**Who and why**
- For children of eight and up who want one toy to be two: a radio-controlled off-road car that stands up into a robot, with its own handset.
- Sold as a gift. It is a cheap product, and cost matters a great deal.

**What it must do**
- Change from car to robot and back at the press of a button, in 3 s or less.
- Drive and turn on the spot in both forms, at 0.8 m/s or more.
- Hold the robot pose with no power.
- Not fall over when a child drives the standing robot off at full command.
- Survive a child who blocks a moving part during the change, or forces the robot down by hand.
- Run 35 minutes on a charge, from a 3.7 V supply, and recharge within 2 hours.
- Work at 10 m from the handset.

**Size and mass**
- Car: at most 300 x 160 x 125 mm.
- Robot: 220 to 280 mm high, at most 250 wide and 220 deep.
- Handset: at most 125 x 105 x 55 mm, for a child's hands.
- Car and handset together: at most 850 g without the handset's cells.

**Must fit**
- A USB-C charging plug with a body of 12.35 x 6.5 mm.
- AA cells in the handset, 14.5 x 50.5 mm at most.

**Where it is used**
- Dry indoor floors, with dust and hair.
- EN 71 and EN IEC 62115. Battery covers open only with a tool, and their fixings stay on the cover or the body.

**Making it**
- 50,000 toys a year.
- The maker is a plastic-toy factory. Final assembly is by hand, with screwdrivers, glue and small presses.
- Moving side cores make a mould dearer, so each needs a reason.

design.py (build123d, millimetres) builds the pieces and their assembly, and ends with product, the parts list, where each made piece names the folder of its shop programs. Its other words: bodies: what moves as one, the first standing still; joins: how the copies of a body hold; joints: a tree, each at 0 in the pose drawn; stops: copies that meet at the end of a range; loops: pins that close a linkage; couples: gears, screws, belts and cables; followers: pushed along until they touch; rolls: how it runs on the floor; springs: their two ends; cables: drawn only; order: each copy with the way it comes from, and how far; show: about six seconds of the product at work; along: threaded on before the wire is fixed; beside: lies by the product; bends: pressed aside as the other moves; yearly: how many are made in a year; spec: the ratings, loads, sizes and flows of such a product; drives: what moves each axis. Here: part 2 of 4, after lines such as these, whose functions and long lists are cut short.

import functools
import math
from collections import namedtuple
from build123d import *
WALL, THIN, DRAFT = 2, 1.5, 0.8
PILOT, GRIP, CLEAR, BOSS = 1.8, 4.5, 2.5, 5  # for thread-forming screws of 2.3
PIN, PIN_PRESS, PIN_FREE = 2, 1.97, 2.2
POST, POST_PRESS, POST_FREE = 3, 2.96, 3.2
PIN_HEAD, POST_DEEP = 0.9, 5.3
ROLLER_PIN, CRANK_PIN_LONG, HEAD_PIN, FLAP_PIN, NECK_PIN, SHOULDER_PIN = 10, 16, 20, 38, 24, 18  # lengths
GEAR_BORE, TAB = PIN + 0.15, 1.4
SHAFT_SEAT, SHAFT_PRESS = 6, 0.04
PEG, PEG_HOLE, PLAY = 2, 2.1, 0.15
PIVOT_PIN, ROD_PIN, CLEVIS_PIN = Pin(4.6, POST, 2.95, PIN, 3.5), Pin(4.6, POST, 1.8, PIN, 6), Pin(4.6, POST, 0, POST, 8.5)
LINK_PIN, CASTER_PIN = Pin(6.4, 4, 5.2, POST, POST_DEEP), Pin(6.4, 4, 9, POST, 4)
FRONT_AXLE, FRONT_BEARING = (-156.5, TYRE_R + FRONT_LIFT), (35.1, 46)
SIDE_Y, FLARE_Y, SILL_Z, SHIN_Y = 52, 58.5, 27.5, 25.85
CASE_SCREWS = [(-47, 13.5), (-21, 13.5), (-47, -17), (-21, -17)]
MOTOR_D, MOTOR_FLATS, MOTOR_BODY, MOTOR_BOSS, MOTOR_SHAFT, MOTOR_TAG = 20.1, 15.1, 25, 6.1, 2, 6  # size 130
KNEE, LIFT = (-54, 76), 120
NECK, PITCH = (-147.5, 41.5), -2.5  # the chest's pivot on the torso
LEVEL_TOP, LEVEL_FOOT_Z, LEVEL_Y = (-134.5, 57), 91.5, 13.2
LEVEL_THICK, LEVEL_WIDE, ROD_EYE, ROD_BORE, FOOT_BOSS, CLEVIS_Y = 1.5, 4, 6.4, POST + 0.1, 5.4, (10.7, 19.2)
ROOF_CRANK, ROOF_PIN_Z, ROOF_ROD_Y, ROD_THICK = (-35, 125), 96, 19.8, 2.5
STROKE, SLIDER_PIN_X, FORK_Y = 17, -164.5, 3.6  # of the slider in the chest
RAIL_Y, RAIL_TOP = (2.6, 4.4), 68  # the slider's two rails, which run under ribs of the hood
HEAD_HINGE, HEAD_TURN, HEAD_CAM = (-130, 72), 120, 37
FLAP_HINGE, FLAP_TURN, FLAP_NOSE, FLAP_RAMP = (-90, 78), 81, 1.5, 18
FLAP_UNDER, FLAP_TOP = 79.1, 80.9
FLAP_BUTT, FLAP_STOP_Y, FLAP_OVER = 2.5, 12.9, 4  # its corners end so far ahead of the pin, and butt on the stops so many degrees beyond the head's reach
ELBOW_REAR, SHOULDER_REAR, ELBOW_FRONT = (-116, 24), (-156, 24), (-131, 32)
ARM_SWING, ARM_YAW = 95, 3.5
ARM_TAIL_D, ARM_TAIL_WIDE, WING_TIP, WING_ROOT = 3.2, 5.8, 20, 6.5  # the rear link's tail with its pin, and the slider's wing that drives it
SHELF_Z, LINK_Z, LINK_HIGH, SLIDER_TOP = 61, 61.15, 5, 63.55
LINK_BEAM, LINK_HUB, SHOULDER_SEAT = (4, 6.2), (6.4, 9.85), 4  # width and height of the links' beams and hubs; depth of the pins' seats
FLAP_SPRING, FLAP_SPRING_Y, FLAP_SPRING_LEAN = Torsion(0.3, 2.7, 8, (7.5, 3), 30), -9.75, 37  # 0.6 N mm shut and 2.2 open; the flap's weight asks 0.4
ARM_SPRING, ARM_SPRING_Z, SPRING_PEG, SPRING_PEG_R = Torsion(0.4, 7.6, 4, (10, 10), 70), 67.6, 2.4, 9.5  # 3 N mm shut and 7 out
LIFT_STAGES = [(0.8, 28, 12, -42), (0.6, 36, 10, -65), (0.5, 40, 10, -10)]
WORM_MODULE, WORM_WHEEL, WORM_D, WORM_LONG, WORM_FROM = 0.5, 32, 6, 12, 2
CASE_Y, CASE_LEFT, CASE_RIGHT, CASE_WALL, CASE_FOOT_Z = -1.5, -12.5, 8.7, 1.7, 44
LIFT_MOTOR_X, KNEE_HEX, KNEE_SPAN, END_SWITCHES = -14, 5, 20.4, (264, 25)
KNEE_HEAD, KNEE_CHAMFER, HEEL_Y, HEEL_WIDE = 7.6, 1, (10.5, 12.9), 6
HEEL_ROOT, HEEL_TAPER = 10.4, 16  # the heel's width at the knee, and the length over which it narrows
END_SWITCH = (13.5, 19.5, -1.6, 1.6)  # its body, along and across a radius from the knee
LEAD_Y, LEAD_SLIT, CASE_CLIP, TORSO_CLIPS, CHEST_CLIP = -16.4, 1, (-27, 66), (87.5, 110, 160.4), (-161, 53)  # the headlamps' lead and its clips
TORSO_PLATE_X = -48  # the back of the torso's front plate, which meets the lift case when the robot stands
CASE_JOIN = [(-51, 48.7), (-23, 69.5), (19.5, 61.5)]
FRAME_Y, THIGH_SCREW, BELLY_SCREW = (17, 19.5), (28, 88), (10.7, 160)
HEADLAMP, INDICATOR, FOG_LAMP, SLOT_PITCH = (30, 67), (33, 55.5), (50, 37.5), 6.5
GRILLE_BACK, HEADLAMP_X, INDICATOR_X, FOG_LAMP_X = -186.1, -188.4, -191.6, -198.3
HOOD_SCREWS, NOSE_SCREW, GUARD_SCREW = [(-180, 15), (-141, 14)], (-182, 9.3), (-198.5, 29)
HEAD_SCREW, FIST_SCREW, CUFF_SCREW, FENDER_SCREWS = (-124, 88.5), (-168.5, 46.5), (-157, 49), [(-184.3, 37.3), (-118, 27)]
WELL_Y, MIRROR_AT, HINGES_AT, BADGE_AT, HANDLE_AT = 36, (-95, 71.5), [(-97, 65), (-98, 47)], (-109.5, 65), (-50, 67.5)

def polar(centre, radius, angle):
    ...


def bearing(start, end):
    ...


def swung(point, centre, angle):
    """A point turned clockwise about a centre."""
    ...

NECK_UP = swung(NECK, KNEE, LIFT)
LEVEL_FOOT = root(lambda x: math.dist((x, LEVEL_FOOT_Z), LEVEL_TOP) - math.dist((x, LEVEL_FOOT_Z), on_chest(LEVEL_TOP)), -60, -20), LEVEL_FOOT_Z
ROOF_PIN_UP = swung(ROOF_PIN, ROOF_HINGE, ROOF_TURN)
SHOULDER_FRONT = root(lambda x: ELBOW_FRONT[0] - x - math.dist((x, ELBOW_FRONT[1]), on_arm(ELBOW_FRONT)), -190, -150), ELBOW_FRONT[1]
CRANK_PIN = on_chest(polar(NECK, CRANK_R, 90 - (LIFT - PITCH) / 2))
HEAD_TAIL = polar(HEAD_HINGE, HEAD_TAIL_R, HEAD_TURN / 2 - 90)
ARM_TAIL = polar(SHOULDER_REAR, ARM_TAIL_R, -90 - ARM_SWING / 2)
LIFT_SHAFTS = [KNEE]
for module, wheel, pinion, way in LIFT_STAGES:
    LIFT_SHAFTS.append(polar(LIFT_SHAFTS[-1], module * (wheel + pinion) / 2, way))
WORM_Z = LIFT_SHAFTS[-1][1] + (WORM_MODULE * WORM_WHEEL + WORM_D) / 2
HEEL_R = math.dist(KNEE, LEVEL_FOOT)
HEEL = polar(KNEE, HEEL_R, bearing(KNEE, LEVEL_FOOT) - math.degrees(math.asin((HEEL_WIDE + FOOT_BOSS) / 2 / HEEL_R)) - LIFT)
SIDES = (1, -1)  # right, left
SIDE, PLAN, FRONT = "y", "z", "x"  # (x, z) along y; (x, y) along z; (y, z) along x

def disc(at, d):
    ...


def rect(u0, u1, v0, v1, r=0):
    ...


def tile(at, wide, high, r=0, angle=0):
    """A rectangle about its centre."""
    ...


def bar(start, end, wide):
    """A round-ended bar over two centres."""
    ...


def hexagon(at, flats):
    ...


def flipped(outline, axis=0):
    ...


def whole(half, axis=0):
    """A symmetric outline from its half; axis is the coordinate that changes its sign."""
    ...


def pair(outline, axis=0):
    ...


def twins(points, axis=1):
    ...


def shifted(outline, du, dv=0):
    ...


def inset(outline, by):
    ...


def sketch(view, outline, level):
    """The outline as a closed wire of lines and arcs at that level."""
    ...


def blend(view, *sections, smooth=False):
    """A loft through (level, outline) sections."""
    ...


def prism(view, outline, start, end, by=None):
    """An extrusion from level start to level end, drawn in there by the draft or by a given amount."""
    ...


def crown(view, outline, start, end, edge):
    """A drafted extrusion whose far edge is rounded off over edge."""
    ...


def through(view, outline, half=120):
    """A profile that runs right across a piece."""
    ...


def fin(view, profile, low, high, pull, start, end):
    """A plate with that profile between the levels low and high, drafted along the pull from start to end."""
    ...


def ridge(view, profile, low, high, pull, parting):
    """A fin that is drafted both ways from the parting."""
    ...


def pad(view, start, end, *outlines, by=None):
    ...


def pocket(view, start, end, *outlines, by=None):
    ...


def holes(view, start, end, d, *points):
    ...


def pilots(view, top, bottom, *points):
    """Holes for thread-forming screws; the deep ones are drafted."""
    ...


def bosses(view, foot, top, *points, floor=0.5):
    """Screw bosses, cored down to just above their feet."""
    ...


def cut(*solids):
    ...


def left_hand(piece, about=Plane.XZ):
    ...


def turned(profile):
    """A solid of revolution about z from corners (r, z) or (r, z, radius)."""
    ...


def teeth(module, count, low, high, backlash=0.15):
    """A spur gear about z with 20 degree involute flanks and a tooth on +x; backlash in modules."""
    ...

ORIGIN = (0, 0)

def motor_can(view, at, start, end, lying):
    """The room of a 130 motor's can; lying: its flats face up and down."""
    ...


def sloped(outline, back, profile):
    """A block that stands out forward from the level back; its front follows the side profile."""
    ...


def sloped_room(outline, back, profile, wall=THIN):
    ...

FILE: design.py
def make_second_gear():
    with BuildPart() as gear:
        add([teeth(LIFT_STAGES[1][0], LIFT_STAGES[1][2], -3.2, 3.3), teeth(*LIFT_STAGES[2][:2], 3.3, 6.3)])
        pad(PLAN, 6, 6.8, disc(ORIGIN, 4.6))
        pad(PLAN, -3, -10.6, disc(ORIGIN, 4.5), by=0.09)
        holes(PLAN, -11, 7, GEAR_BORE, ORIGIN)
        pocket(PLAN, -10.6, -0.6, disc(ORIGIN, GEAR_BORE + 0.2), by=0.1)
    return gear.part


CLUTCH_FACE, CLUTCH_SEAT, COLLAR_SEAT = 1, -3.2, -9.2


def clutch_teeth(play):
    """Six radial teeth with flanks at 45 degrees, standing down from the clutch's face."""
    tooth = prism(FRONT, whole([(0.5 + play, CLUTCH_FACE - 0.7 - play), (1.3 + 2 * play, CLUTCH_FACE + 0.1)]), 3.4 - play, 5.6 + play, 0)
    return [tooth.rotate(Axis.Z, 60 * k) for k in range(6)]


def make_clutch_pinion():
    with BuildPart() as gear:
        add(teeth(LIFT_STAGES[2][0], LIFT_STAGES[2][2], 2.6, 6.8))
        pad(PLAN, CLUTCH_FACE, 2.6, disc(ORIGIN, 12), by=0)
        add(clutch_teeth(0))
        pad(PLAN, CLUTCH_FACE, COLLAR_SEAT + 0.3, disc(ORIGIN, 4.8))
        pad(PLAN, COLLAR_SEAT + 1, -10.6, disc(ORIGIN, 4.2), by=0)
        holes(PLAN, -11, 7, GEAR_BORE, ORIGIN)
    return gear.part


def make_worm_wheel():
    with BuildPart() as gear:
        add(teeth(WORM_MODULE, WORM_WHEEL, CLUTCH_SEAT + 0.3, -0.1, backlash=0.2))
        pad(PLAN, -0.5, CLUTCH_FACE, disc(ORIGIN, 13.4), by=0)
        pad(PLAN, CLUTCH_SEAT + 1, CLUTCH_SEAT, disc(ORIGIN, 9), by=0)
        cut(*clutch_teeth(0.02))
        holes(PLAN, -4, 2, 4.95, ORIGIN)
    return gear.part


def make_clutch_collar():
    with BuildPart() as collar:
        pad(PLAN, -10.6, COLLAR_SEAT, disc(ORIGIN, 8.6), by=0)
        holes(PLAN, -11, 0, 4.12, ORIGIN)
    return collar.part


def coil(outer, wire, length):
    with BuildPart() as spring:
        pad(PLAN, 0, length, disc(ORIGIN, outer), by=0)
        holes(PLAN, 0, length, outer - 2 * wire, ORIGIN)
    return spring.part


# 0.44 N/mm: 1.8 N seated and 2.1 N over the teeth. With friction 0.2 on the flanks and under the spring the clutch slips at 15.6 N mm:
# 0.45 N m at the knee when the motor drives, 0.6 when a hand does, which puts 31 MPa on the second gear's pinion and 40 on the third's.
CLUTCH_SPRING = {"wire": 0.5, "outer": 7.6, "active_coils": 4, "free_length": 10, "fitted_length": CLUTCH_SEAT - COLLAR_SEAT}


def make_clutch_spring():
    return coil(CLUTCH_SPRING["outer"], CLUTCH_SPRING["wire"], CLUTCH_SPRING["fitted_length"])


def make_worm():
    """One start, right-handed; the motor's shaft enters at z = 0."""
    lead, slope, foot, tip = math.pi * WORM_MODULE, math.tan(math.radians(20)), WORM_D / 2 - 1.25 * WORM_MODULE, WORM_D / 2 + 0.9 * WORM_MODULE
    gap = lambda r: lead / 4 + 0.01 + (r - WORM_D / 2) * slope
    section = sketch(SIDE, [(foot, -gap(foot)), (tip + 0.1, -gap(tip + 0.1)), (tip + 0.1, gap(tip + 0.1)), (foot, gap(foot))], 0)
    groove = Solid.sweep(Face(section), Wire([Edge.make_helix(lead, lead, foot)]), is_frenet=True)
    with BuildPart() as worm:
        pad(PLAN, 0, WORM_LONG, disc(ORIGIN, 2 * tip), by=0)
        for k in range(-1, 9):
            cut(groove.moved(Pos(0, 0, k * lead)))
        holes(PLAN, 0, WORM_LONG, MOTOR_SHAFT - 0.06, ORIGIN)
    return worm.part


def lift_case(outer, drum):
    """One half of the lift gearbox, from the parting to the level outer; the drum round the knee gear ends at drum."""
    way = math.copysign(1, outer - CASE_Y)
    body = [(-59.5, 53, 2), (-55.5, 51), (-54.5, 44.5, 2), (-46, 40.3, 4), (-17, 40.3, 3), (-12.5, 49.7), (16, 49.7, 2), (23, 58.5, 2), (23, 64.5, 2), (16, 73.5, 2),
            (-27, 73.5), (-32, 82), (-33.5, 88), (-42, 101, 2), (TORSO_PLATE_X + 0.03, 101, 1), (TORSO_PLATE_X + 0.03, 89), (-49, 86), (-50, 72), (-59.5, 66)]
    inner = outer - way * CASE_WALL
    with BuildPart() as case:
        pad(SIDE, CASE_Y, outer, body)
        pad(SIDE, CASE_Y, drum, disc(KNEE, 28))
        if way > 0:
            pad(SIDE, CASE_Y, 5, disc(LIFT_SHAFTS[1], 26.8))
        pocket(SIDE, CASE_Y, inner, inset(body, CASE_WALL - 0.1))
        if way < 0:
            pocket(SIDE, CASE_Y, inner, disc(KNEE, 24.9))
        else:
            pad(SIDE, CASE_Y, 5.6, disc(KNEE, 11.6))
            pocket(SIDE, CASE_Y, 3.3, disc(LIFT_SHAFTS[1], 23.6), bar(KNEE, LIFT_SHAFTS[1], 6))
        pocket(SIDE, CASE_Y, outer + way, disc(KNEE, 8.62), by=0.1)
        # motor cradle
        pad(SIDE, inner + way * 0.3, CASE_Y, rect(LIFT_MOTOR_X - 1.7, LIFT_MOTOR_X, 56, 72.5), *(rect(x, x + 1.5, 50.5, 72.5) for x in (-9, 1)), rect(LIFT_MOTOR_X + MOTOR_BODY, LIFT_MOTOR_X + MOTOR_BODY + 1.6, WORM_Z - 5, WORM_Z + 5))
        cut(motor_can(FRONT, (CASE_Y, WORM_Z), LIFT_MOTOR_X + 2, LIFT_MOTOR_X + MOTOR_BODY - 2, False))
        holes(FRONT, LIFT_MOTOR_X - 2, LIFT_MOTOR_X + MOTOR_BODY + 2, MOTOR_BOSS + 0.1, (CASE_Y, WORM_Z))
        # pin seats, switch seats and the pivot of the levelling rod
        pad(SIDE, outer - way * 0.5, outer + way * 1.5, *(disc(at, 5) for at in LIFT_SHAFTS[1:]))
        holes(SIDE, inner, outer + way * 0.45, PIN + 0.02, *LIFT_SHAFTS[1:])
        if way < 0:
            r0, r1, v0, v1 = END_SWITCH
            seats = lambda more: [tile(polar(KNEE, (r0 + r1) / 2, angle), r1 - r0 + more, v1 - v0 + more, 0, angle) for angle in END_SWITCHES]
            pad(SIDE, inner - 0.3, -3.5, *seats(2.2))
            pocket(SIDE, -3.5, -4.6, *seats(0.08), by=0)
            pocket(SIDE, -4.5, inner, *seats(-0.8))
            # clip of the headlamps' lead, and the timing mark
            pad(SIDE, outer + 0.5, LEAD_Y - 1.2, tile(CASE_CLIP, 2.4, 4))
            pocket(SIDE, LEAD_Y - 1.3, LEAD_Y + 1.4, tile(CASE_CLIP, 4, LEAD_SLIT), by=0)
            pocket(SIDE, outer - 0.1, outer + 0.4, tile((KNEE[0], KNEE[1] - 6.5), 1, 3), by=0)
        seat = way * (LEVEL_Y - ROD_PIN.grip - 0.4)
        pad(SIDE, inner + way * 0.5, seat, disc(LEVEL_FOOT, 5))
        pad(SIDE, outer - way * 0.5, way * (LEVEL_Y - PLAY), disc(LEVEL_FOOT, FOOT_BOSS + 0.06))
        holes(SIDE, seat, way * LEVEL_Y, PIN_PRESS, LEVEL_FOOT)
        if way < 0:
            bosses(SIDE, inner - 0.3, CASE_Y, *CASE_JOIN)
        else:
            pad(SIDE, inner + 0.3, CASE_Y, *(disc(at, 7) for at in CASE_JOIN))
            pocket(SIDE, outer, CASE_Y + 2, *(disc(at, 4.9) for at in CASE_JOIN))
            holes(SIDE, CASE_Y, outer, CLEAR, *CASE_JOIN)
        pocket(SIDE, CASE_Y, CASE_Y + way * 1.6, rect(15.5, 22, 51, 56), rect(-36, -30, 82, 85.3), rect(-59, -56, 49, 55), by=0)  # ways for the leads
        feet = [at for at in CASE_SCREWS if at[1] * way > 0]
        pad(SIDE, outer - way * 0.5, feet[0][1] + way * 3, *(rect(x - 3.2, x + 3.2, CASE_FOOT_Z - 0.05, CASE_FOOT_Z + 2.05) for x, _ in feet), by=0.09)
        holes(PLAN, CASE_FOOT_Z - 1, CASE_FOOT_Z + 3, CLEAR, *feet)
    return case.part


def make_lift_case_left():
    return lift_case(CASE_LEFT, CASE_LEFT)


def make_lift_case_right():
    return lift_case(CASE_RIGHT, CASE_Y + CASE_WALL)


def pin_profile(pin):
    """Head on z = 0, shank toward -z."""
    tip, r = -pin.reach - pin.grip, pin.shank / 2
    step = [(r, -pin.reach), (pin.shoulder / 2, -pin.reach)] if pin.reach else []
    return [(0, tip), (r - 0.25, tip), (r, tip + 0.4), *step, (pin.shoulder / 2, 0), (pin.head / 2, 0), (pin.head / 2, PIN_HEAD - 0.3), (pin.head / 2 - 0.3, PIN_HEAD), (0, PIN_HEAD)]


def headed_pin(sizes):  # knurled at its tip
    with BuildPart() as pin:
        add(turned(pin_profile(sizes)))
    return pin.part


def make_pivot_pin():
    return headed_pin(PIVOT_PIN)


def make_rod_pin():
    return headed_pin(ROD_PIN)


def make_clevis_pin():
    return headed_pin(CLEVIS_PIN)


def make_link_pin():
    return headed_pin(LINK_PIN)


def make_caster_pin():
    return headed_pin(CASTER_PIN)


# The pins that pass through two lugs are knurled at the end that goes in last
def make_roller_pin():
    return dowel(PIN, ROLLER_PIN)


def make_crank_pin():
    return dowel(PIN, CRANK_PIN_LONG)


def make_head_pin():
    return dowel(PIN, HEAD_PIN)


def make_flap_pin():
    return dowel(PIN, FLAP_PIN)


def make_neck_pin():
    return dowel(POST, NECK_PIN)


def winding(spring, bearings):
    """The angle that a torsion spring's coils wrap between legs that point along those bearings, and their pitch."""
    return 360 * spring.turns + (bearings[1] - bearings[0] - 180) % 360, spring.wire + 0.02


def leg_points(spring, bearings, along):
    """A point on each leg, so far from where it leaves the coils."""
    wrap, pitch = winding(spring, bearings)
    return [(*polar(polar(ORIGIN, spring.mean / 2, way + turn), far, way), z) for way, turn, far, z in zip(bearings, (90, -90), along, (0, pitch * wrap / 360))]


def torsion_spring(spring, bearings):
    """About z, wound anticlockwise upward from the first leg, as it sits in the standing robot."""
    roots, tips = leg_points(spring, bearings, (0, 0)), leg_points(spring, bearings, spring.legs)
    over = 0.55 * spring.wire
    with BuildPart() as coils:
        add(turned(rect(spring.mean / 2 - over, spring.mean / 2 + over, -over, roots[1][2] + over)))
        add([Solid.make_cylinder(spring.wire / 2, long, Plane(start, z_dir=Vector(tip) - Vector(start))) for start, tip, long in zip(roots, tips, spring.legs)])
    return coils.part


FLAP_LEGS = 180 - FLAP_TURN, FLAP_SPRING_LEAN  # through a rib of the flap, and on the hood's ledge
PEG_LEAN = math.degrees(math.asin((ARM_SPRING.mean + ARM_SPRING.wire + SPRING_PEG) / 2 / SPRING_PEG_R))
ARM_LEGS = 180 - PEG_LEAN, ARM_SWING + PEG_LEAN  # on the chest's peg, and on the link's


def make_flap_spring():
    return torsion_spring(FLAP_SPRING, FLAP_LEGS)


def make_arm_spring():  # shuts the door and takes up the play of link, slider and crank
    return torsion_spring(ARM_SPRING, ARM_LEGS)


# ---------------------------------------------------------------- Torso, drawn standing
def knee_bores():
    """The hexagon holes of the right and the left hub, as the side cores form them; the shaft enters at a lead-in on the right."""
    seat = hexagon(KNEE, KNEE_HEX - SHAFT_PRESS)
    mouth = blend(SIDE, (KNEE_SPAN - KNEE_CHAMFER, seat), (KNEE_SPAN + 0.2, inset(seat, -0.4)), (60, inset(seat, -0.4)))
    return prism(SIDE, seat, HEEL_Y[0] - 1, KNEE_SPAN - KNEE_CHAMFER, 0) + mouth, prism(SIDE, seat, -12, -60, 0)


def make_torso_frame():
    wall = [(-57.5, 74), (-54, 71.5), (-49, 72.5), (-38.5, 82), (-38.3, 112), (-29.5, 121), (-26, 131), (-26.5, 143), (-42, 158.5), (-48.9, 164.1), (-54.5, 164), (-55.5, 140), (-50.3, 122), (-50, 100), (-50.5, 84), (-57.5, 79)]
    inner, outer = FRAME_Y
    section = [(-65, inner + 0.1), (-49, inner - 0.1), (-20, inner + 0.25), (-20, outer - 0.2), (-44, outer + 0.1), (-65, outer - 0.15)]
    ear = [(-51, 151.1), (-48.2, 151.4), (-34.5, 169.5), (CRANK_PIN[0] + 2, CRANK_PIN[1] - 3.2), (CRANK_PIN[0] + 3.2, CRANK_PIN[1] + 1), (CRANK_PIN[0] - 0.5, CRANK_PIN[1] + 3.2), (-40.5, 177.5), (-51, 168.4)]
    yoke = [(4.05, 151), (8.5, 150.5), (18, 143), (18, 163.9), (8.5, 168), (4.05, 168)]  # the web that carries an ear on its wall
    ribs = [(14.7, 146), (17, 140.5), (26, 141.3, 1), (24.5, 155, 1), (21.5, 160.5), (14.7, 156.5)]
    rib_face = [(-61.5, 138), (-63.3, 154), (-59, 162)]
    arch = [(18, 85), (14.4, 86), (11.5, 93, 6), (5, 97, 6)]
    heel = whole([(0, HEEL_ROOT / 2), (HEEL_TAPER, HEEL_WIDE / 2), (HEEL_R + HEEL_WIDE / 2, HEEL_WIDE / 2, 0.47 * HEEL_WIDE)], 1)
    with BuildPart() as frame:
        for side in SIDES:
            hand = (lambda outline, axis=0: outline) if side > 0 else flipped
            add(through(SIDE, wall) & through(PLAN, hand(section, 1)))
            add(ridge(SIDE, disc(KNEE, 10.6), *((HEEL_Y[0], KNEE_SPAN) if side > 0 else (-KNEE_SPAN, -13.1)), FRONT, KNEE[0]))
            add(fin(SIDE, ear, *sorted((side * 4, side * 8)), FRONT, -51, -20))
            # rib block beside the breastplate
            add(sloped(hand(ribs), -44, rib_face) - prism(FRONT, hand(rect(5, 18, 135, 165)), -43, -49))
            cut(sloped(hand([(19.7, 142.3), (24.3, 142.8), (23, 154.5), (20.8, 158.3), (19.7, 157.5)]), -44, shifted(rib_face, 2.2)))
            pocket(FRONT, -64, -61.6, hand([(17.3, 144), (24, 143.6), (23, 152.8), (16.8, 153)]))
            pad(FRONT, -61, -62.6, hand([(18.5, 145.5), (22.7, 145.3), (22.2, 150.5), (18.3, 150.7)]))
            pad(FRONT, -48, -51, hand(yoke), by=0)
            pad(FRONT, -43, -45, hand([(18.5, 95), (23, 95), (23, 80), (32.8, 80), (32.8, 104), (18.5, 108)]), by=0)
        add(ridge(SIDE, [(*swung((u, v), KNEE, -bearing(KNEE, HEEL)), *r) for u, v, *r in shifted(heel, *KNEE)], *HEEL_Y, FRONT, KNEE[0]))
        # front plate, with the arch over the knee drum
        pad(FRONT, TORSO_PLATE_X, TORSO_PLATE_X - WALL, arch + flipped(arch) + [(-18, 114), (18, 114)], by=0)
        pad(FRONT, -49.5, -51.3, *pair([(4.5, 100), (8.5, 98), (8.5, 104), (6.5, 108), (5, 104)]))
        pocket(FRONT, -51.3, -50.8, *(groove for z in (100.6, 102.6) for groove in pair(tile((6.7, z), 3, 0.8, 0, -35))), by=0)
        pad(FRONT, -49.5, -50.9, whole([(4.1, 98), (3.2, 103.6, 2.5)]), by=0.2)
        pad(FRONT, -49.5, -53, [(14.1, 86.7), *arch[2:], *flipped(arch[2:]), (-14.1, 86.7), (-15.2, 87.7), (-12.7, 94, 7), (-5.5, 98.5, 7), (5.5, 98.5, 7), (12.7, 94, 7), (15.2, 87.7)])
        holes(FRONT, -42, -46, CLEAR, *twins([THIGH_SCREW], 0))
        holes(FRONT, -47, -52, CLEAR, *twins([BELLY_SCREW], 0))
        pad(FRONT, TORSO_PLATE_X - 0.5, TORSO_PLATE_X + 2.8, *(tile((LEAD_Y + LEAD_SLIT / 2 + 0.6, z), 1.2, 3) for z in TORSO_CLIPS))  # these pinch the lead against the wall
        cut(*knee_bores())
        holes(SIDE, -23, 23, PIN_PRESS, ROOF_CRANK)
        holes(SIDE, -9, 9, PIN_PRESS, CRANK_PIN)
        holes(SIDE, -9, 9, POST_FREE, NECK_UP)
    return frame.part


def make_abdomen():
    breast = [(-51, [(12.5, 138.5), (14.5, 146), (14.3, 156), (14.3, 164.3)]), (-58.5, [(12, 138.8), (14.2, 146), (13.5, 153), (12.3, 163.3)]), (-66.6, [(9.8, 140.7), (10.6, 146), (10.4, 149.3), (7, 151.3)])]
    shield = whole([(2, 104), (2.8, 109.6), (9.5, 114.3), (16.5, 128.5), (8, 132.3), (7.8, 140.7)])
    shield_face = [(-51.4, 103), (-53.2, 110), (-55.6, 114.5), (-57.4, 121), (-61, 129), (-63.6, 132.5), (-66, 141)]
    flank = whole([(11, 118), (14.5, 122.8), (23, 123), (25, 134), (18.5, 139.3), (13, 140)])
    flank_face = [(-54.5, 117), (-56.5, 123), (-58, 131), (-60, 141)]
    bow = whole([(-62, 14), (-59.5, 19.5), (-54.5, 25.5), (-30, 25.5)], 1)
    breastplate = lambda by: blend(FRONT, *((x, inset(whole(half), by)) for x, half in breast))
    raised = lambda outline, back, by: sloped(outline, back, shifted(shield_face, -by))
    with BuildPart() as abdomen:
        add([breastplate(0), sloped(shield, -50.1, shield_face), sloped(flank, -42, flank_face) & through(PLAN, bow)])
        add([raised(whole([(0.6, 110.7), (5.8, 117)]), -52, 1.1), raised(rect(-9, 9, 118.3, 120.6), -54, 0.9), *(raised(outline, -55, 0.9) for outline in pair([(1.2, 121.2), (5.2, 121.2), (5, 137.5), (1.2, 137.5)]))])  # buckle, belt, ribs
        pad(FRONT, -58, -60.6, *pair(disc((17.5, 136.3), 3.2)))
        collar = [whole([(5, 151.6), (4, 154.6)]), *(rib for y in (6.6, 8.2) for rib in pair([(y - 0.8, 152.5), (y, 152.5), (y + 1.2, 158), (y + 0.4, 158)]))]
        add([prism(FRONT, outline, -60, -68, 0.1) & breastplate(0).moved(Pos(-0.6, 0, 0)) for outline in collar])  # step and twin ribs above the badge
        cut(blend(FRONT, *((x + 1.7 * (k == 2) - 0.01, inset(whole(half), 1.6)) for k, (x, half) in enumerate(breast))).moved(Pos(0.02, 0, 0)), sloped_room(shield, -50, shield_face), sloped_room(flank, -42, flank_face) & through(PLAN, shifted(bow, 2.2)))
        pocket(FRONT, -41, -51, rect(-20, 20, 110, 150))
        pocket(FRONT, -41, -55.8, rect(-20.3, 20.3, 127, 141))
        pocket(FRONT, -50, -53, rect(-3, 3, 161, 166))  # way for the head's cam
        pocket(FRONT, -62, -50, *pair([(6.8, 129.3), (12, 128), (9.5, 121.8), (6.8, 121.8)]), by=0.15)  # vents
        add(crown(FRONT, rect(-5, 5, 143.3, 150.2, 0.5), -66, -67.4, 0.6))  # badge, with its sunk field and the seams round it
        pocket(FRONT, -67.4, -67, whole([(3.4, 145.4), (3.4, 149.2, 1.6)]), by=0.15)
        pocket(FRONT, -66.6, -66.2, whole([(7.4, 141.4), (7.4, 149.8), (6.7, 149.8), (6.7, 142.1)]), by=0)
        add([prism(FRONT, outline, -64, -51) & breastplate(0.8) for outline in pair(disc(BELLY_SCREW, BOSS + 0.2))])
        pilots(FRONT, -51, -57.6, *twins([BELLY_SCREW], 0))
    return abdomen.part


@functools.cache
def make_thigh_right():
    lower = [(22.5, 78), (35, 78, 1), (35, 91.7, 1), (15.2, 91.4, 1), (16.5, 86), (21.7, 82.5)], [(-51.8, 77), (-54, 89), (-53.5, 93)]
    upper = [(15.3, 90), (32.5, 90), (32, 99), (20, 107.5), (9.5, 111.5), (9.5, 98.5)], [(-52.5, 88), (-52.8, 113)]
    with BuildPart() as thigh:
        add([sloped(outline, -45, face) for outline, face in (lower, upper)])
        cut(*(sloped_room(outline, -45, face) for outline, face in (lower, upper)))
        pocket(FRONT, -44, -50.7, [(5, 70), (24.4, 70), (24.4, 84), (23, 86), (23, 95), (20, 96), (20, 115), (5, 115)])
        pad(FRONT, -52.5, -53.5, [(16, 93.5), (25, 93.5), (25, 97), (20, 97), (20, 102.5), (16, 104.5)], bar((28.7, 94.5), (28.7, 96), 3.4))
        add(sloped([(23.5, 79.8), (30, 79.8), (30, 88.3), (18.5, 88.3)], -51.5, [(-52.9, 78), (-54.8, 89)]))
        for k in range(5):
            pocket(FRONT, -55, -51.9 - 0.35 * k, rect(31.2, 33.6, 79.7 + 1.9 * k, 80.7 + 1.9 * k), by=0)
        bosses(FRONT, -52.6, -45, THIGH_SCREW)
    return thigh.part


@functools.cache
def make_thigh_plate_right():
    with BuildPart() as plate:
        add(crown(SIDE, [(-44.9, 79.5), (-38, 79.5), (-33, 80), (-33, 84.5), (-35, 98, 1), (-44.9, 98)], 32.8, 34.8, 0.6))
        pad(SIDE, 34.5, 35.6, [(-41, 80.5), (-38.3, 80.5), (-39.8, 89), (-36.5, 97), (-39.5, 97), (-42.5, 89)])
        pad(SIDE, 33, 30.8, rect(-43, -41.5, 81, 85), rect(-43, -41.5, 92, 96), by=0)
    return plate.part


@functools.cache
def make_hip_guard_right():
    rim = [(12.6, 112.5, 1), (14.6, 116.8, 1), (24, 116.5, 8), (33.5, 111, 8), (37.3, 98.6), (32.5, 99.6), (18.5, 104.5, 2)]
    brow = [(-55.6, 5), (-55.6, 24, 20), (-53.6, 33, 6), (-48, 39), (-30, 39), (-30, 5)]
    room = [(5, 90), (5, 115.3), (23.7, 115, 7), (32.2, 110.2, 7), (35.6, 99), (35.6, 90)]
    with BuildPart() as guard:
        add(prism(FRONT, rim, -35.5, -57) & through(PLAN, brow))
        add(crown(FRONT, tile((27.5, 114.7), 6.5, 3.6, 0.5, -28), -35.5, -51.5, 0.8))  # stud
        cut(prism(FRONT, room, -35.4, -54) & through(PLAN, [(-53.7, 0), (-53.7, 26, 20), (-52, 33, 4), (-46, 38), (-30, 38), (-30, 0)]))
        pocket(FRONT, -35, -50.7, rect(5, 20.1, 100, 125))
        pocket(FRONT, -35, -43, rect(5, 23.3, 100, 125))
        pad(FRONT, -55, -56.6, disc((19.5, 109.7), 8.4), by=0.3)
        pocket(FRONT, -56.6, -55.6, disc((19.5, 109.7), 5.6), by=0.5)
        pad(FRONT, -54, -52.73, [(16, 108.6), (19, 104.9), (26, 102.4), (20, 107.2)], by=0)  # bears on the thigh
    return guard.part


LEVEL_LONG = math.dist(LEVEL_FOOT, LEVEL_TOP)


def level_rod_outline():
    eye, shank = ROD_EYE / 2, LEVEL_WIDE / 2
    end = [(6.5, shank), (1.5, eye, 2), (-eye, eye, 2.2), (-eye, -eye, 2.2), (1.5, -eye, 2), (6.5, -shank)]
    return end + [(LEVEL_LONG - u, -v, *r) for u, v, *r in end]


def make_level_rod():  # a steel strip that buckles at 220 N
    with BuildPart() as link:
        pad(PLAN, 0, LEVEL_THICK, level_rod_outline(), by=0)
        holes(PLAN, 0, 2, ROD_BORE, ORIGIN, (LEVEL_LONG, 0))
    return link.part


def make_roof_rod():
    end = math.dist(ROOF_CRANK, ROOF_PIN_UP), 0
    with BuildPart() as link:
        pad(PLAN, 0, ROD_THICK, bar(ORIGIN, end, 4.6), disc(ORIGIN, ROD_EYE), disc(end, ROD_EYE), by=0)
        holes(PLAN, 0, 4, POST_FREE, ORIGIN, end)
    return link.part


# ---------------------------------------------------------------- Chest, in car form
SHOULDERS = twins([SHOULDER_REAR, SHOULDER_FRONT])
SPRING_PEG_TOP = ARM_SPRING_Z + 4.6

def make_chest_frame():
    deck = whole([(-185.5, 0), (-185.5, 22), (-176.5, 26), (-176.5, 35.6, 3), (-137.9, 35.6, 3), (-137.9, 0)], 1)  # the links lie on it when the car is shut
    cheek = [(NECK[0] - 7, 60), (NECK[0] - 4, NECK[1] - 4, 3.5), (NECK[0] + 4, NECK[1] - 4, 3.5), (NECK[0] + 5, 60)]
    x, z = LEVEL_TOP
    lug = [(-149, 60.6), (-145, 55), (x - 2, z - 3.5), (x + 3.4, z - 3.5, 3), (x + 3.4, z + 3.6, 3)]
    horn = [(-143, 60), (-138.2, 60), (HEAD_HINGE[0] + 3.6, HEAD_HINGE[1] - 1, 2), (HEAD_HINGE[0] + 0.5, HEAD_HINGE[1] + 4.3, 2), (-142, 65)]
    strut = [(NOSE_SCREW[0], 60), (NOSE_SCREW[0], 42.6), (NECK[0] - 2, 45), (NECK[0] - 2, 60)]  # takes a bump from the bumper's post to the neck
    shut = SHOULDER_REAR[1] - LINK_BEAM[0] / 2
    with BuildPart() as frame:
        pad(PLAN, SHELF_Z - WALL, SHELF_Z, deck, by=0)
        pad(PLAN, SHELF_Z - 1, SHELF_Z - POST_DEEP, *(disc(at, 6.6) for at in SHOULDERS), disc((SLIDER_PIN_X, 0), BOSS))
        for side in SIDES:
            span = lambda inner, outer: sorted((side * inner, side * outer))
            add(fin(SIDE, cheek, *span(8.1, 12.1), PLAN, 60, 30))
            add(fin(SIDE, strut, *span(NOSE_SCREW[1] - 0.9, NOSE_SCREW[1] + 1.1), PLAN, 60, 40))
            add([fin(SIDE, lug, *span(*ys), PLAN, 61, 50) for ys in ((CLEVIS_Y[0], LEVEL_Y - PLAY), (LEVEL_Y + LEVEL_THICK + PLAY, CLEVIS_Y[1] + 0.04))])
            add(fin(SIDE, horn, *span(6.1, 10.1), PLAN, 60, 80))
        pad(PLAN, SHELF_Z - 0.5, SHELF_Z + 2.3, *pair(rect(-179, -172, 4.7, 6.2), 1))  # slider guides
        pad(PLAN, SHELF_Z - 0.5, SHELF_Z + 4, *pair(rect(-143, -138.5, shut - 2.4, shut), 1))  # the rear links stop here
        pad(PLAN, SHELF_Z - 0.5, SPRING_PEG_TOP, *pair(disc(polar(SHOULDER_REAR, SPRING_PEG_R, 180), SPRING_PEG + 0.2), 1))
        pad(PLAN, SHELF_Z - 1, CHEST_CLIP[1] - 1.2, tile((CHEST_CLIP[0], LEAD_Y), 2.4, 4))
        pocket(PLAN, CHEST_CLIP[1] - 1.3, CHEST_CLIP[1] + 1.4, tile((CHEST_CLIP[0], LEAD_Y), 4, LEAD_SLIT), by=0)
        pocket(PLAN, 50, 62, rect(NECK[0] - STROKE / 2 - 4.7, -130, -FORK_Y - 0.25, FORK_Y + 0.25))
        bosses(PLAN, SHELF_Z - 1, 42, *twins([NOSE_SCREW]))
        holes(PLAN, SHELF_Z, SHELF_Z - SHOULDER_SEAT, POST + 0.02, *SHOULDERS)
        pocket(PLAN, SHELF_Z, SHELF_Z - 1.2, *(disc(at, POST + 0.2) for at in SHOULDERS), by=0.09)  # lead-ins
        holes(PLAN, 55, 62, PIN_PRESS, (SLIDER_PIN_X, 0))
        pocket(PLAN, 52, SHELF_Z - WALL, *(disc(at, 5) for at in twins(HOOD_SCREWS[1:])))
        holes(PLAN, 55, 62, CLEAR, *twins(HOOD_SCREWS))
        holes(SIDE, -13, 13, POST_PRESS, NECK)
        holes(SIDE, -21, 21, POST_PRESS, LEVEL_TOP)
        holes(SIDE, -11, 11, PIN_PRESS, HEAD_HINGE)
    return frame.part


def make_slider():
    """Drawn where it stands in car form: the fork takes the crank pin, the keel the head's tail, the wings the tails of the arms' links."""
    crank, tail, wing = NECK[0] - STROKE / 2, HEAD_HINGE[0] - STROKE / 2, ARM_TAIL[0]
    top, slot = SLIDER_TOP, PIN / 2 + 0.15
    fork = [(crank - 4.4, top - 1), (crank - 4.25, 52), (crank - 3, 44), (crank + 3, 44), (crank + 4.25, 52), (crank + 4.4, top - 1)]
    keel = [(crank + 3, top), (crank + 3, 56), (tail + 5.6, 55.5), (tail + 6.4, top - 1), (tail + 4, 68.6), (tail - 3.6, 68.6), (tail - 6, top)]  # each prong bears 130 N
    plate = whole([(SLIDER_PIN_X - STROKE - 3.8, 4.5, 2), (wing - WING_ROOT, 4.5, 1), (wing - 4.5, WING_TIP, 2), (wing + 3.5, WING_TIP, 2), (wing + 3.5, 5.8, 1.5), (crank + 5, 5.8)], 1)
    with BuildPart() as slider:
        pad(PLAN, LINK_Z - 0.1, top, plate, by=0)
        pad(PLAN, top, RAIL_TOP, *pair(rect(SLIDER_PIN_X - STROKE, crank + 4, *RAIL_Y), 1))  # these carry the fork's tilting moment
        add([fin(SIDE, fork, -FORK_Y, FORK_Y, PLAN, top - 1, 40), ridge(SIDE, keel, -1.7, 1.7, PLAN, top - 1)])
        pocket(PLAN, 43, 52.6, rect(crank - slot - 0.05, crank + slot + 0.05, -5, 5), by=0.1)
        pocket(PLAN, top, 54.8, rect(crank - 2.3, crank + 2.3, -1.8, 1.8, 0.6))
        pocket(PLAN, 69, 60.6, rect(tail - 1.31, tail + 1.31, -3, 3), by=0.075)
        pocket(PLAN, 60, 65, bar((SLIDER_PIN_X - STROKE, 0), (SLIDER_PIN_X, 0), POST_FREE), *pair(bar((wing, 12.2), (wing, ARM_TAIL[1] + 0.3), ARM_TAIL_D + PLAY), 1), by=0)
    return slider.part


def arm_link(length):
    """A tall hub at the shoulder, whose pin is held above and below it, and an eye at the elbow."""
    elbow = length, 0
    pad(PLAN, 0, LINK_BEAM[1], bar(ORIGIN, elbow, LINK_BEAM[0]))
    pad(PLAN, 0, LINK_HUB[1], disc(ORIGIN, LINK_HUB[0]))
    pad(PLAN, 0, LINK_HIGH, disc(elbow, 7.6))
    pocket(PLAN, 7, LINK_HIGH, disc(elbow, LINK_PIN.head + 0.5))
    holes(PLAN, 0, LINK_HUB[1], POST + PLAY, ORIGIN)
    holes(PLAN, 0, LINK_HIGH, LINK_PIN.shoulder + PLAY, elbow)


def make_front_link():
    with BuildPart() as link:
        arm_link(ELBOW_FRONT[0] - SHOULDER_FRONT[0])
    return link.part


@functools.cache
def make_rear_link_right():
    tail = ARM_TAIL[0] - SHOULDER_REAR[0], ARM_TAIL[1] - SHOULDER_REAR[1]
    with BuildPart() as link:
        pad(PLAN, 2.7, LINK_BEAM[1], bar(ORIGIN, tail, ARM_TAIL_WIDE))
        pad(PLAN, 3, 0.2, disc(tail, ARM_TAIL_D), by=0)
        pad(PLAN, LINK_HIGH, SPRING_PEG_TOP - LINK_Z, disc((SPRING_PEG_R, 0), SPRING_PEG + 0.06))
        arm_link(ELBOW_REAR[0] - SHOULDER_REAR[0])
    return link.part


HOOD_ROWS = [(-190, 38.9, 76.2, 78), (-179, 39.9, 77.2, 79), (-160, 41.5, 78.2, 80), (-137, 43.5, 79, 80.8), (-88, 47, 79.2, 81)]  # x, half width, shoulder, crown


def hood_body(wall=0):
    section = lambda y, shoulder, top: whole([(y + 0.3 - wall, 60), (y - wall, shoulder - wall, 5.5 - wall), (0.4 * y, top - wall, 150)])
    return blend(FRONT, *((x, section(*row)) for x, *row in HOOD_ROWS))


FLAP_FRONT, FLAP_HALF = -128.3, 16


def make_hood():
    plan = whole([(-189.6, 0), (-189.4, 32), (-187.5, 39), (-186, 50), (-137, 50), (-137, 38.5), (-91.3, 38.5), (-91.3, 19.5), (-88.2, 19.5), (-88.2, 0)], 1)
    x, z = FLAP_HINGE
    inner, outer = (Vector(swung((x - FLAP_BUTT, level), FLAP_HINGE, FLAP_TURN + FLAP_OVER)) for level in (FLAP_UNDER, FLAP_TOP))
    heel = x + 3.9, z - 0.6  # the slope behind the pin clears the windscreen as the chest rises
    lug = [(x - 5.5, 79.5), (x - 2.2, z - 3, 2), (x + 1.8, z - 3, 2.5), heel, (x + 2.1, z + 2.6), (x, z + 2.6)]
    stop = [(x - 1.2, z - 2.5, 2), heel, *(tuple(inner + (outer - inner) * part)[:2] for part in (0.7, 0)), (x - 1, z + 2.4, 2), (x - 2.4, z + 1, 2), (x - 2.4, z - 1.2, 2)]
    leg = polar(FLAP_HINGE, (FLAP_SPRING.mean + FLAP_SPRING.wire) / 2, FLAP_SPRING_LEAN - 90)
    ledge = [polar(leg, 0.9, FLAP_SPRING_LEAN), (x + 1.7, z - 1.3), (x + 3.7, z - 0.55), polar(leg, FLAP_SPRING.legs[1] - 0.1, FLAP_SPRING_LEAN)]
    with BuildPart() as hood:
        add((hood_body() + (hood_body(-0.4) & prism(PLAN, rect(-185, -130, -50, 50), 66, 71.6))) & prism(PLAN, plan, 67.8, 82))  # with the band below its side crease
        pad(PLAN, 67.8, 73, *pair(rect(-179.5, -176.5, 38.5, 41, 0.4), 1), by=0.3)  # hood catches
        for outline, top in ((rect(-125, -116, 23, 27, 0.8), 81.8), (disc((-141, 25), 3), 81.5), (disc((-169, 22), 3.4), 80.3)):  # hinges, washer jets and buffers
            add([crown(PLAN, one, top - 2, top, 0.5) for one in pair(outline, 1)])
        cut(hood_body(WALL))
        pocket(PLAN, 82, 76, rect(FLAP_FRONT - 0.3, -80, -FLAP_HALF - 0.3, FLAP_HALF + 0.3, 2), by=0.1)
        pad(PLAN, FLAP_UNDER, 77.6, *pair(rect(FLAP_FRONT - 2, FLAP_FRONT + 2, FLAP_HALF - 3, FLAP_HALF + 2), 1), by=0)  # the flap rests here
        add([fin(SIDE, lug, *sorted((side * (FLAP_HALF + 0.35), side * (FLAP_HALF + 3.3))), PLAN, 80.5, 74) for side in SIDES])
        # the flap's stops, and the ledge for its spring's leg
        add([prism(SIDE, stop, side * FLAP_STOP_Y, side * (FLAP_HALF + 0.5), 0) for side in SIDES])
        pad(SIDE, -FLAP_STOP_Y - 0.1, -FLAP_STOP_Y + 1.5, ledge, by=0)
        holes(SIDE, -22, 22, PIN_PRESS, FLAP_HINGE)
        add([prism(PLAN, rib, 79.2, RAIL_TOP + 0.2) & hood_body(WALL / 2) for rib in pair(rect(SLIDER_PIN_X - STROKE, -142, *RAIL_Y), 1)])  # these hold the slider down
        for at, top, foot in zip(HOOD_SCREWS, (77.5, 79.3), (SHELF_Z + TAB, SHELF_Z)):
            bosses(PLAN, top, foot, *twins([at]), floor=1)
        for at, top in ((SHOULDER_REAR, 78.3), (SHOULDER_FRONT, 77)):  # upper seats of the shoulder pins
            pad(PLAN, top, LINK_Z + LINK_HUB[1] + PLAY, *pair(disc(at, 6.4), 1))
        pad(PLAN, 78.3, LINK_Z + LINK_HUB[1] + PLAY, *pair(tile(SHOULDER_REAR, ARM_SPRING.mean + 2, 1.4), 1))  # these keep the arm springs on their pegs
        holes(PLAN, 70, SHELF_Z - SHOULDER_SEAT + SHOULDER_PIN + 0.2, POST + 0.02, *SHOULDERS)
    return hood.part


FLAP_CAM = swung(polar(HEAD_HINGE, HEAD_CAM + FLAP_NOSE, 17), FLAP_HINGE, -FLAP_TURN)


def make_flap():
    x, z = FLAP_HINGE
    nose = [(FLAP_CAM[0] - FLAP_NOSE - 0.3, 80.5), *(polar(FLAP_CAM, FLAP_NOSE, angle) for angle in range(190, 360, 20)), (FLAP_CAM[0] + FLAP_NOSE + 0.1, 80.5)]
    ramp = [(FLAP_CAM[0] - FLAP_RAMP, 80.5), (FLAP_CAM[0] - FLAP_RAMP, 79.55), *nose[4:]]
    right, left = FLAP_STOP_Y - PLAY, FLAP_SPRING_Y + 0.35  # the spring lies between the left knuckle and its stop
    with BuildPart() as flap:
        pad(PLAN, FLAP_UNDER, FLAP_TOP, whole([(FLAP_FRONT, FLAP_HALF, 2), (x - FLAP_BUTT, FLAP_HALF)], 1), rect(x - FLAP_BUTT, x + 1.4, left, right), by=0)
        pocket(PLAN, 79, 79.5, rect(FLAP_FRONT + 1.1, x - 5, 1.1 - FLAP_HALF, FLAP_HALF - 1.1, 1.2), by=0)
        pad(PLAN, 79.6, 79.2, *pair(disc((FLAP_FRONT + 5.5, 10.5), 5), 1), by=0)
        for low, high in ((right - 5, right), (left, left + 5)):
            add(fin(SIDE, [(x - 3, 79.5), (x - 2, z - 2.1, 1.5), (x + 2, z - 2.1, 1.5), (x + 2.2, 79.5)], low, high, PLAN, 79.5, 74))
        holes(SIDE, -17, 17, PIN_FREE, FLAP_HINGE)
        # the head's brow and crest lift the ramp, and its back the nose at the ramp's end; a second nose has a hole for the spring's leg
        add([fin(SIDE, rib, y - half, y + half, PLAN, 81, 70) & prism(PLAN, rect(FLAP_FRONT, -80, -15, 15), 70, 80, 0) for rib, y, half in ((ramp, 0, 1), (nose, FLAP_SPRING_Y, 1.5))])
        holes(FRONT, x - 9, x - 3.5, 1, (FLAP_SPRING_Y, z - (FLAP_SPRING.mean + FLAP_SPRING.wire) / 2 + 0.5))
    return flap.part


def make_grille():
    outline = whole([(43.2, 50.2), (42.7, 64.5, 4), (37, 67.6), (36.7, 73.8, 4), (14, 75.6, 150)])
    face = [(-196, 49), (-194.3, 58), (-189.8, 72), (-188.4, 77)]
    bow = whole([(-200, 0, 150), (-196.5, 30, 12), (-188.5, 45), (-180, 45)], 1)
    body = sloped(outline, GRILLE_BACK, face) & through(PLAN, bow)
    slot = lambda k: tile((k * SLOT_PITCH, 62.2), 3.4, 18.6, 1.6)
    mesh = [tile((k * SLOT_PITCH + 0.7 * (-1) ** row, 55 + 0.9 * row), 0.85, 0.85, 0, 45) for k in range(-3, 4) for row in range(17)]
    behind = lambda depth: sloped(rect(-30, 30, 45, 80), -180, shifted(face, depth))
    with BuildPart() as grille:
        add(body)
        cut(sloped_room(outline, GRILLE_BACK, face, WALL) & through(PLAN, shifted(bow, 2.6)))
        cut(*(prism(FRONT, slot(k), -197, -186, 0.2) - behind(0.95) for k in range(-3, 4)))
        cut(Part() + [prism(FRONT, pit, -197, -186, 0) for pit in mesh] - behind(1.3))
        cut(*(prism(FRONT, seam, -197, -187, 0.1) - body.moved(Pos(0.6, 0, 0)) for seam in pair(rect(37.3, 38.2, 51.5, 65.5))))  # seams of the side wings
        for at, d, seat in ((HEADLAMP, 11.4, HEADLAMP_X), (INDICATOR, 6.6, INDICATOR_X)):
            add([prism(FRONT, outline, -197, seat + 1.5) & body for outline in pair(disc(at, d + 3.2))])
            pocket(FRONT, -197, seat, *pair(disc(at, d + 0.6)), by=0.2)
        holes(FRONT, -190, -185, 3.1, *twins([HEADLAMP], 0))
        holes(FRONT, -193, -188, PEG_HOLE, *twins([INDICATOR], 0))
        x, y = HOOD_SCREWS[0]
        pad(FRONT, -191.3, x + 3, *pair(rect(y - 3.2, y + 3.2, SHELF_Z - 0.08, SHELF_Z + TAB + 0.12)), by=0.13)
        holes(PLAN, SHELF_Z - 1, SHELF_Z + 2, CLEAR, *twins(HOOD_SCREWS[:1]))
    return grille.part


def make_headlamp_lens():
    """About z, its back on z = 0."""
    with BuildPart() as lens:
        add(turned([(0, 2.9), (1.9, 2.6, 3), (3.3, 1.6), (3.4, 0), (4.8, 0), (4.7, 2.2, 1.5), (2.6, 3.9, 6), (0, 4.1)]))
    return lens.part


def make_lamp_lens():
    with BuildPart() as lens:
        add(turned([(0, -1.3), (PEG / 2, -1.3), (PEG / 2, 0), (3, 0), (3, 1.2, 0.8), (1.3, 1.9, 3), (0, 2)]))
    return lens.part


def make_front_bumper():
    outline = whole([(33, 36), (40.5, 39.5), (40.5, 50, 1)])
    bow = whole([(-208, 0), (-207.5, 14), (-203.3, 34), (-197.5, 41.5), (-180, 41.5)], 1)
    chin = [(-203, 35), (-208.5, 40), (-208.5, 49), (-207, 51)]
    with BuildPart() as bumper:
        add(sloped(outline, -191, chin) & through(PLAN, bow))
        cut(sloped_room(outline, -191, chin) & through(PLAN, shifted(bow, 2.2)))
        pad(FRONT, -207, -209.2, rect(-12.3, 12.3, 40.3, 48.7, 0.6))
        pocket(FRONT, -209.3, -208.7, rect(-11.2, 11.2, 41.3, 47.7, 0.4), by=0)
        pocket(FRONT, -208, -204.7, *pair(rect(22.5, 23.7, 40.5, 49)), by=0)
        x, y = NOSE_SCREW
        pad(FRONT, -206.3, x + 3, *pair(rect(y - 3.2, y + 3.2, 39.75, 42.15)), by=0.25)
        holes(PLAN, 39, 43, CLEAR, *twins([NOSE_SCREW]))
        x, y = GUARD_SCREW
        pad(FRONT, -202.6, x + 2.6, *pair(rect(y - 2.2, y + 2.2, 37, 41.5)))
        holes(PLAN, 35, 42, PILOT, *twins([GUARD_SCREW]))
    return bumper.part


def make_skid_guard():
    belly = [(-203.5, 36), (-202.5, 34.5), (-197, 31.6, 8), (-186, 31.2), (-186, 36)]
    plan = whole([(-204, 0), (-204, 20), (-201.8, 33, 2), (-186.5, 32, 2)], 1)
    with BuildPart() as guard:
        add(prism(PLAN, plan, 35.8, 30) & through(SIDE, [(-204.5, 36.1), *belly[1:4], (-186, 36.1)]))
        cut(prism(PLAN, inset(plan, THIN), 36.2, 30) & through(SIDE, [(-202.5, 36.3), (-196.6, 33.2, 7), (-180, 32.8), (-180, 36.3)]))
        for k in range(-3, 4):
            cut(prism(PLAN, tile((-197, k * SLOT_PITCH), 10, 1.6, 0.7), 30, 36) - through(SIDE, shifted([(-204.5, 36.5), *belly[1:4], (-186, 36.5)], 0.25, 0.5)))
        pad(PLAN, 33, 36, *(disc(at, 7) for at in twins([GUARD_SCREW])))
        pocket(PLAN, 30, 34.6, *(disc(at, 4.9) for at in twins([GUARD_SCREW])))
        holes(PLAN, 33, 37, CLEAR, *twins([GUARD_SCREW]))
    return guard.part


# ---------------------------------------------------------------- Head, drawn upright on the chest
SKULL = [(-136.5, 82, 1), (-138.3, 87, 8), (-138.6, 98, 8), (-135.8, 103.5, 8), (-129, 106.8, 10), (-118, 105.3, 12), (-110.3, 97.5, 12), (-109.8, 88.5, 8), (-114.5, 82, 3)]
SKULL_ROWS = [(0, 1), (4, 0.975), (7.5, 0.88), (10, 0.7), (11.2, 0.45)]  # y, and how large the profile is there
SKULL_CENTRE = (-124, 92.5)
VISOR = [(-141, 92), (-141, 99), (-135, 99), (-127, 104, 2), (-121.5, 104.3, 1), (-120.8, 100.5, 4), (-123.5, 95, 4), (-131, 91.7), (-133, 93.6), (-136.5, 94)]
EYE = [(-140, 90.7), (-135.5, 89.6), (-131.5, 91), (-133.3, 92.8), (-136.5, 93.1)]


def skull(grow=0.0):
    cx, cz = SKULL_CENTRE
    section = lambda size: [(cx + (x - cx) * size, cz + (z - cz) * size, r * size) for x, z, r in SKULL]
    return blend(SIDE, *((y + grow * (y / SKULL_ROWS[-1][0]) ** 2, section(size * (1 + grow / 13))) for y, size in SKULL_ROWS), smooth=True)


def head_half(pilot):
    x, z = HEAD_HINGE
    neck = [(x - 3.6, z - 1.8, 2), (x - 1.8, z + 3.5, 2), (-127, 75.6), (-126.2, 83), (-116, 83), (-119, 73), (HEAD_TAIL[0] + 3.6, HEAD_TAIL[1] - 1, 2), (HEAD_TAIL[0] - 1, HEAD_TAIL[1] - 3, 2), (x - 0.5, z - 3.6, 2)]
    cam = [*(polar(HEAD_HINGE, HEAD_CAM, angle) for angle in range(11, 33, 3)), (-112, 99), (-112, 89), (-115, 83)]
    with BuildPart() as head:
        add(skull())
        add(prism(SIDE, VISOR, 3.5, 14, 0.2) & skull(1))
        pad(SIDE, 0, 4.6, [(-137, 91.4), (-139.8, 91.4), (-142.6, 96.2), (-139, 100.4), (-136, 100.4)], by=0.5)  # brow
        pocket(SIDE, 5, -0.5, *(tile(polar((-139.8, 91.4), 1.5 + 1.2 * k, 120), 0.6, 1.4, 0, 120) for k in range(3)), by=0.06)  # its ribs
        pad(SIDE, 0, 2.2, [(-136, 100), (-137.6, 104), (-130, 107.9, 2), (-121, 107.4, 6), (-116, 103), (-128, 103)], by=0.4)  # crest
        pad(SIDE, 8, 11.9, disc(HEAD_SCREW, 8.4), by=0.3)  # ear
        pad(SIDE, 3.5, 9.2, [(-136, 83), (-137.3, 88.5), (-133.5, 89.3), (-132.5, 83.5)])  # cheek
        pad(SIDE, 0, 1.2, cam, by=0)  # lifts the flap
        pad(SIDE, 2, 6, neck)
        cut(skull(-THIN))
        cut(prism(SIDE, EYE, 14, 4.7, 0.15) - skull(-0.5))
        pocket(SIDE, 0, 4.4, rect(-142, -135.5, 81, 91.3))  # seat of the mask
        pad(SIDE, 2.5, 0, disc(HEAD_TAIL, 2.4), by=0)
        holes(SIDE, 0, 7, PIN + PLAY, HEAD_HINGE)
        if pilot:
            bosses(SIDE, 10.3, 0, HEAD_SCREW, floor=1)
            pocket(SIDE, 11.9, 11.4, disc(HEAD_SCREW, 4.9), by=0.3)
        else:
            pad(SIDE, 10.3, 0, disc(HEAD_SCREW, 7))
            pocket(SIDE, 12, 2, disc(HEAD_SCREW, 4.9))
            holes(SIDE, 0, 3, CLEAR, HEAD_SCREW)
    return head.part


def make_head_right():
    return head_half(False)


def make_head_left():
    return left_hand(head_half(True))


def make_mask():
    with BuildPart() as mask:
        add(sloped(whole([(3, 81.8, 1), (4.25, 86, 3), (4.25, 91.2)]), -135.55, [(-137.3, 81), (-139.8, 86.5, 6), (-139.2, 92)]) & through(PLAN, whole([(-140.6, 0, 4), (-137.6, 4.6), (-130, 4.6)], 1)))
    return mask.part


# ---------------------------------------------------------------- Right arm, in car form
FRONT_WELL = [(-183, 20), (-181.3, 33.5), (-173, 56.3, 5), (-135.7, 57, 5), (-121.3, 20)]


def arm_skin(depth=0.0):
    """All that lies inboard of the door and cowl's outer face."""
    section = lambda y, top: [(20, 10), (y - depth, 10), (y - depth, 68.5), (y - 0.7 - depth, top - depth, 7 - depth), (38.9, top + 0.3 - depth), (20, top + 0.4 - depth)]
    return blend(FRONT, (-200, section(47.3, 77.3)), (-136.7, section(47.3, 77.3)), (-102, section(SIDE_Y, 78.6)), (-50, section(SIDE_Y, 78.6)))


@functools.cache
def make_arm_panel_right():
    cowl = [(-136.5, 57.5), (-136.5, 82), (-99.5, 82), (-99.5, 28), (-115, 28), (-115, 24.5), (-122, 24.5), (-135, 57.5)]
    door = [(-102, 28), (-102, 77.4), (-64.9, 77.4), (-78, 46), (-78.3, 28)]
    well = [(-190, 33), (-183, 23.8), (FRONT_AXLE[0] - 5, 23.8), (FRONT_AXLE[0], FRONT_AXLE[1] - 6.5, 5), (FRONT_AXLE[0] + 5, 23.8), (-121.5, 24.4), (-134.6, 58.5, 6), (-174.5, 58.3, 5), (-180, 47), (-188, 40)]
    lining = [(-171.3, 55), (-171.3, 58.5), (-134.3, 58.9, 6), (-120.7, 24), (-125, 24), (-138, 55)]
    shelf = [(-135.9, 47), (-135.4, 28, 3), (-118.5, 20.3, 2), (-111.8, 20.3, 3), (-110.5, 36), (-106, 51)]
    with BuildPart() as panel:
        add((arm_skin() - arm_skin(WALL)) & prism(SIDE, cowl, 38.9, 53))
        add([prism(SIDE, lining, 47.3, end) for end in (WELL_Y + 1, 56)])
        add(fin(PLAN, shelf, SHELF_Z - 3, SHELF_Z + 0.2, SIDE, 50, 15) & arm_skin(1))
        for x, _ in (ELBOW_FRONT, ELBOW_REAR):  # ribs that deepen the pins' seats
            add(prism(SIDE, rect(x - 3.2, x + 3.2, SHELF_Z - POST_DEEP, SHELF_Z - 1), 50, 15, 0.35) & through(PLAN, shelf) & arm_skin(1))
        pocket(SIDE, FLARE_Y, WELL_Y, FRONT_WELL)
        pad(SIDE, SIDE_Y - WALL, SIDE_Y, door, by=0)
        pad(SIDE, WELL_Y + WALL, WELL_Y, well, by=0)
        holes(PLAN, 54, 62, POST_PRESS, ELBOW_FRONT, ELBOW_REAR)
        # front wheel bearing
        add([prism(SIDE, disc(FRONT_AXLE, 8.4), WELL_Y + 1, end) for end in FRONT_BEARING])
        pocket(SIDE, FRONT_BEARING[1], FRONT_BEARING[0], disc(FRONT_AXLE, 5.2 + PLAY), by=0.1)
        # seams of cowl and door, the little ring and the round badge
        cut(prism(SIDE, rect(-118, -117, 69, 80), 54, 44, 0.15) - arm_skin(0.4), prism(SIDE, rect(-135, -103, 68.3, 69.3), 54, 44, 0.15) - arm_skin(0.4))
        pocket(SIDE, SIDE_Y + 0.5, SIDE_Y - 0.4, rect(-102.3, -101.3, 30, 76), rect(-100.3, -86, 31.2, 32), by=0)
        add(prism(SIDE, [(-133, 62.5), (-133, 67.6, 1.5), (-104, 67.6), (-104, 66.4), (-131.8, 66.4), (-131.8, 62.5)], 52, 44, 0.12) & (arm_skin(1) - arm_skin(WALL + 0.6)))  # bead inside the cowl
        pocket(SIDE, 51, 49.5, disc((-116.4, 65.5), 3), by=0.2)
        add(crown(SIDE, disc(BADGE_AT, 5), 50, 52.6, 0.5))
        pocket(SIDE, 52.6, 52.2, disc(BADGE_AT, 2), by=0.2)
        pad(SIDE, 49, 47.2, disc(FENDER_SCREWS[1], 4.6), by=0)
        holes(SIDE, 46, 53, PEG_HOLE, *HINGES_AT, MIRROR_AT)
        pocket(SIDE, WELL_Y + WALL, WELL_Y + TAB, disc(CUFF_SCREW, 4.9))  # sinks the screw's head clear of the tyre
        holes(SIDE, 30, 53, CLEAR, *FENDER_SCREWS, CUFF_SCREW)
        bosses(SIDE, WELL_Y + 1.5, 29, FIST_SCREW, floor=0.2)
    return panel.part


@functools.cache
def make_fender_right():
    # y, and how far the nose and the top stand out from the outer edge
    rows = [(38.2, 7.5, 3), (48, 5.5, 2.3), (55, 2.2, 0.9), (FLARE_Y, 0, 0)]
    arch = lambda nose, rise, foot: [(-184.5 - 0.6 * nose, foot), (-178.6 - nose, 47.8), (-177.2 - nose, 48.7), (-177.3 - nose, 50), (-173 - nose, 61 + rise, 7), (-133.5 + 0.3 * rise, 61.9 + rise, 8), (-119.4 + 0.3 * rise, 26), (-127, 26), (-150, foot)]
    room = lambda nose, rise: [(-180.8 - 0.6 * nose, 25), (-175.5 - nose, 48), (-171.7 - nose, 59.1 + rise, 5), (-134.7 + 0.3 * rise, 60 + rise, 6), (-120.9 + 0.3 * rise, 25)]
    end = [(FOG_LAMP_X, 32.5, 1.5), (FOG_LAMP_X, 42.3, 1.5), (-182, 42.5), (-183.5, 32.5)]
    with BuildPart() as fender:
        add(blend(SIDE, *((y, arch(nose, rise, 32.4 + 0.02 * (y - 38))) for y, nose, rise in rows)))
        add(crown(SIDE, end, 42, 57.8, 1.6))  # end of the bumper, with the fog lamp
        add(crown(SIDE, disc((-175, 54.2), 3), 56, FLARE_Y + 0.7, 0.6))
        cut(blend(SIDE, *((min(y, 56.7), room(nose, rise)) for y, nose, rise in rows)), prism(SIDE, [(FOG_LAMP_X + 1.8, 34.3), (FOG_LAMP_X + 1.8, 40.6), (-178, 40.6), (-178, 34.3)], 38, 56))
        # running board
        pad(SIDE, 50, FLARE_Y, [(-122.7, 23.5), (-124.5, 28.5), (-116, 28.5), (-115, 27.9), (-79, 27.9), (-79.8, 23.5)])
        pad(SIDE, SIDE_Y + 0.1, FLARE_Y - 0.1, [(-121, 27), (-122, 29.7), (-102, 29.7), (-100, 27)])
        pad(SIDE, SIDE_Y + 0.1, 56, rect(-85, -80.5, 27, 31.3, 0.8))  # stud at its end
        pocket(SIDE, 49, 56.7, rect(-114, -81.5, 20, 26.2), [(-119.9, 23), (-122.6, 30), (-130, 30), (-130, 23)])
        pocket(SIDE, FLARE_Y + 1, 38, FRONT_WELL)
        add(fin(FRONT, [(39, 59.6), (57.2, 59.2), (57.2, 60.6), (39, 63.2)], -164.2, -162.8, SIDE, 57.2, 39))  # rib under the crown
        pad(SIDE, 56.5, 49.5, disc(FENDER_SCREWS[1], BOSS))
        cut(arm_skin(-0.03) & prism(SIDE, rect(-136.8, -114, 20, 70), 37, 53))
        pocket(SIDE, 38, 42, rect(-200, -178, 30, 42.8), by=0)
        pad(SIDE, 56.5, WELL_Y + WALL, disc(FENDER_SCREWS[0], 4.6), by=0.18)
        pad(SIDE, 56.4, 42.2, tile(FENDER_SCREWS[0], 4.7, 7.6), by=0.15)
        pilots(SIDE, WELL_Y + WALL, 56, FENDER_SCREWS[0])
        pilots(SIDE, 49.2, 56, FENDER_SCREWS[1])
        holes(FRONT, FOG_LAMP_X - 1, FOG_LAMP_X + 3, PEG_HOLE, FOG_LAMP)
    return fender.part


@functools.cache
def make_forearm_right():
    cuff, sleeve = rect(-163.7, -151, 41.5, 55.4, 1), rect(-152.5, -141, 42.5, 54.5, 1)
    with BuildPart() as forearm:
        add([crown(SIDE, cuff, WELL_Y, 24, 1.5), crown(SIDE, sleeve, WELL_Y, 27, 1.2)])
        pad(SIDE, WELL_Y, 23.5, [(-163.5, 37), (-145, 38.5), (-145, 42.2), (-163.5, 42.2)])
        cut(crown(SIDE, inset(cuff, THIN), WELL_Y, 25.5, 0.8), crown(SIDE, inset(sleeve, THIN), WELL_Y, 28.5, 0.6))
        pocket(SIDE, WELL_Y, 25, [(-162, 38.6), (-147, 39.8), (-147, 41), (-162, 41)], by=0.12)
        pocket(SIDE, 24, 24.4, [(-160, 44), (-154, 44), (-154, 53), (-158, 53), (-158, 51.5), (-160, 51.5)], by=0)
        bosses(SIDE, 25.3, WELL_Y, CUFF_SCREW)
    return forearm.part
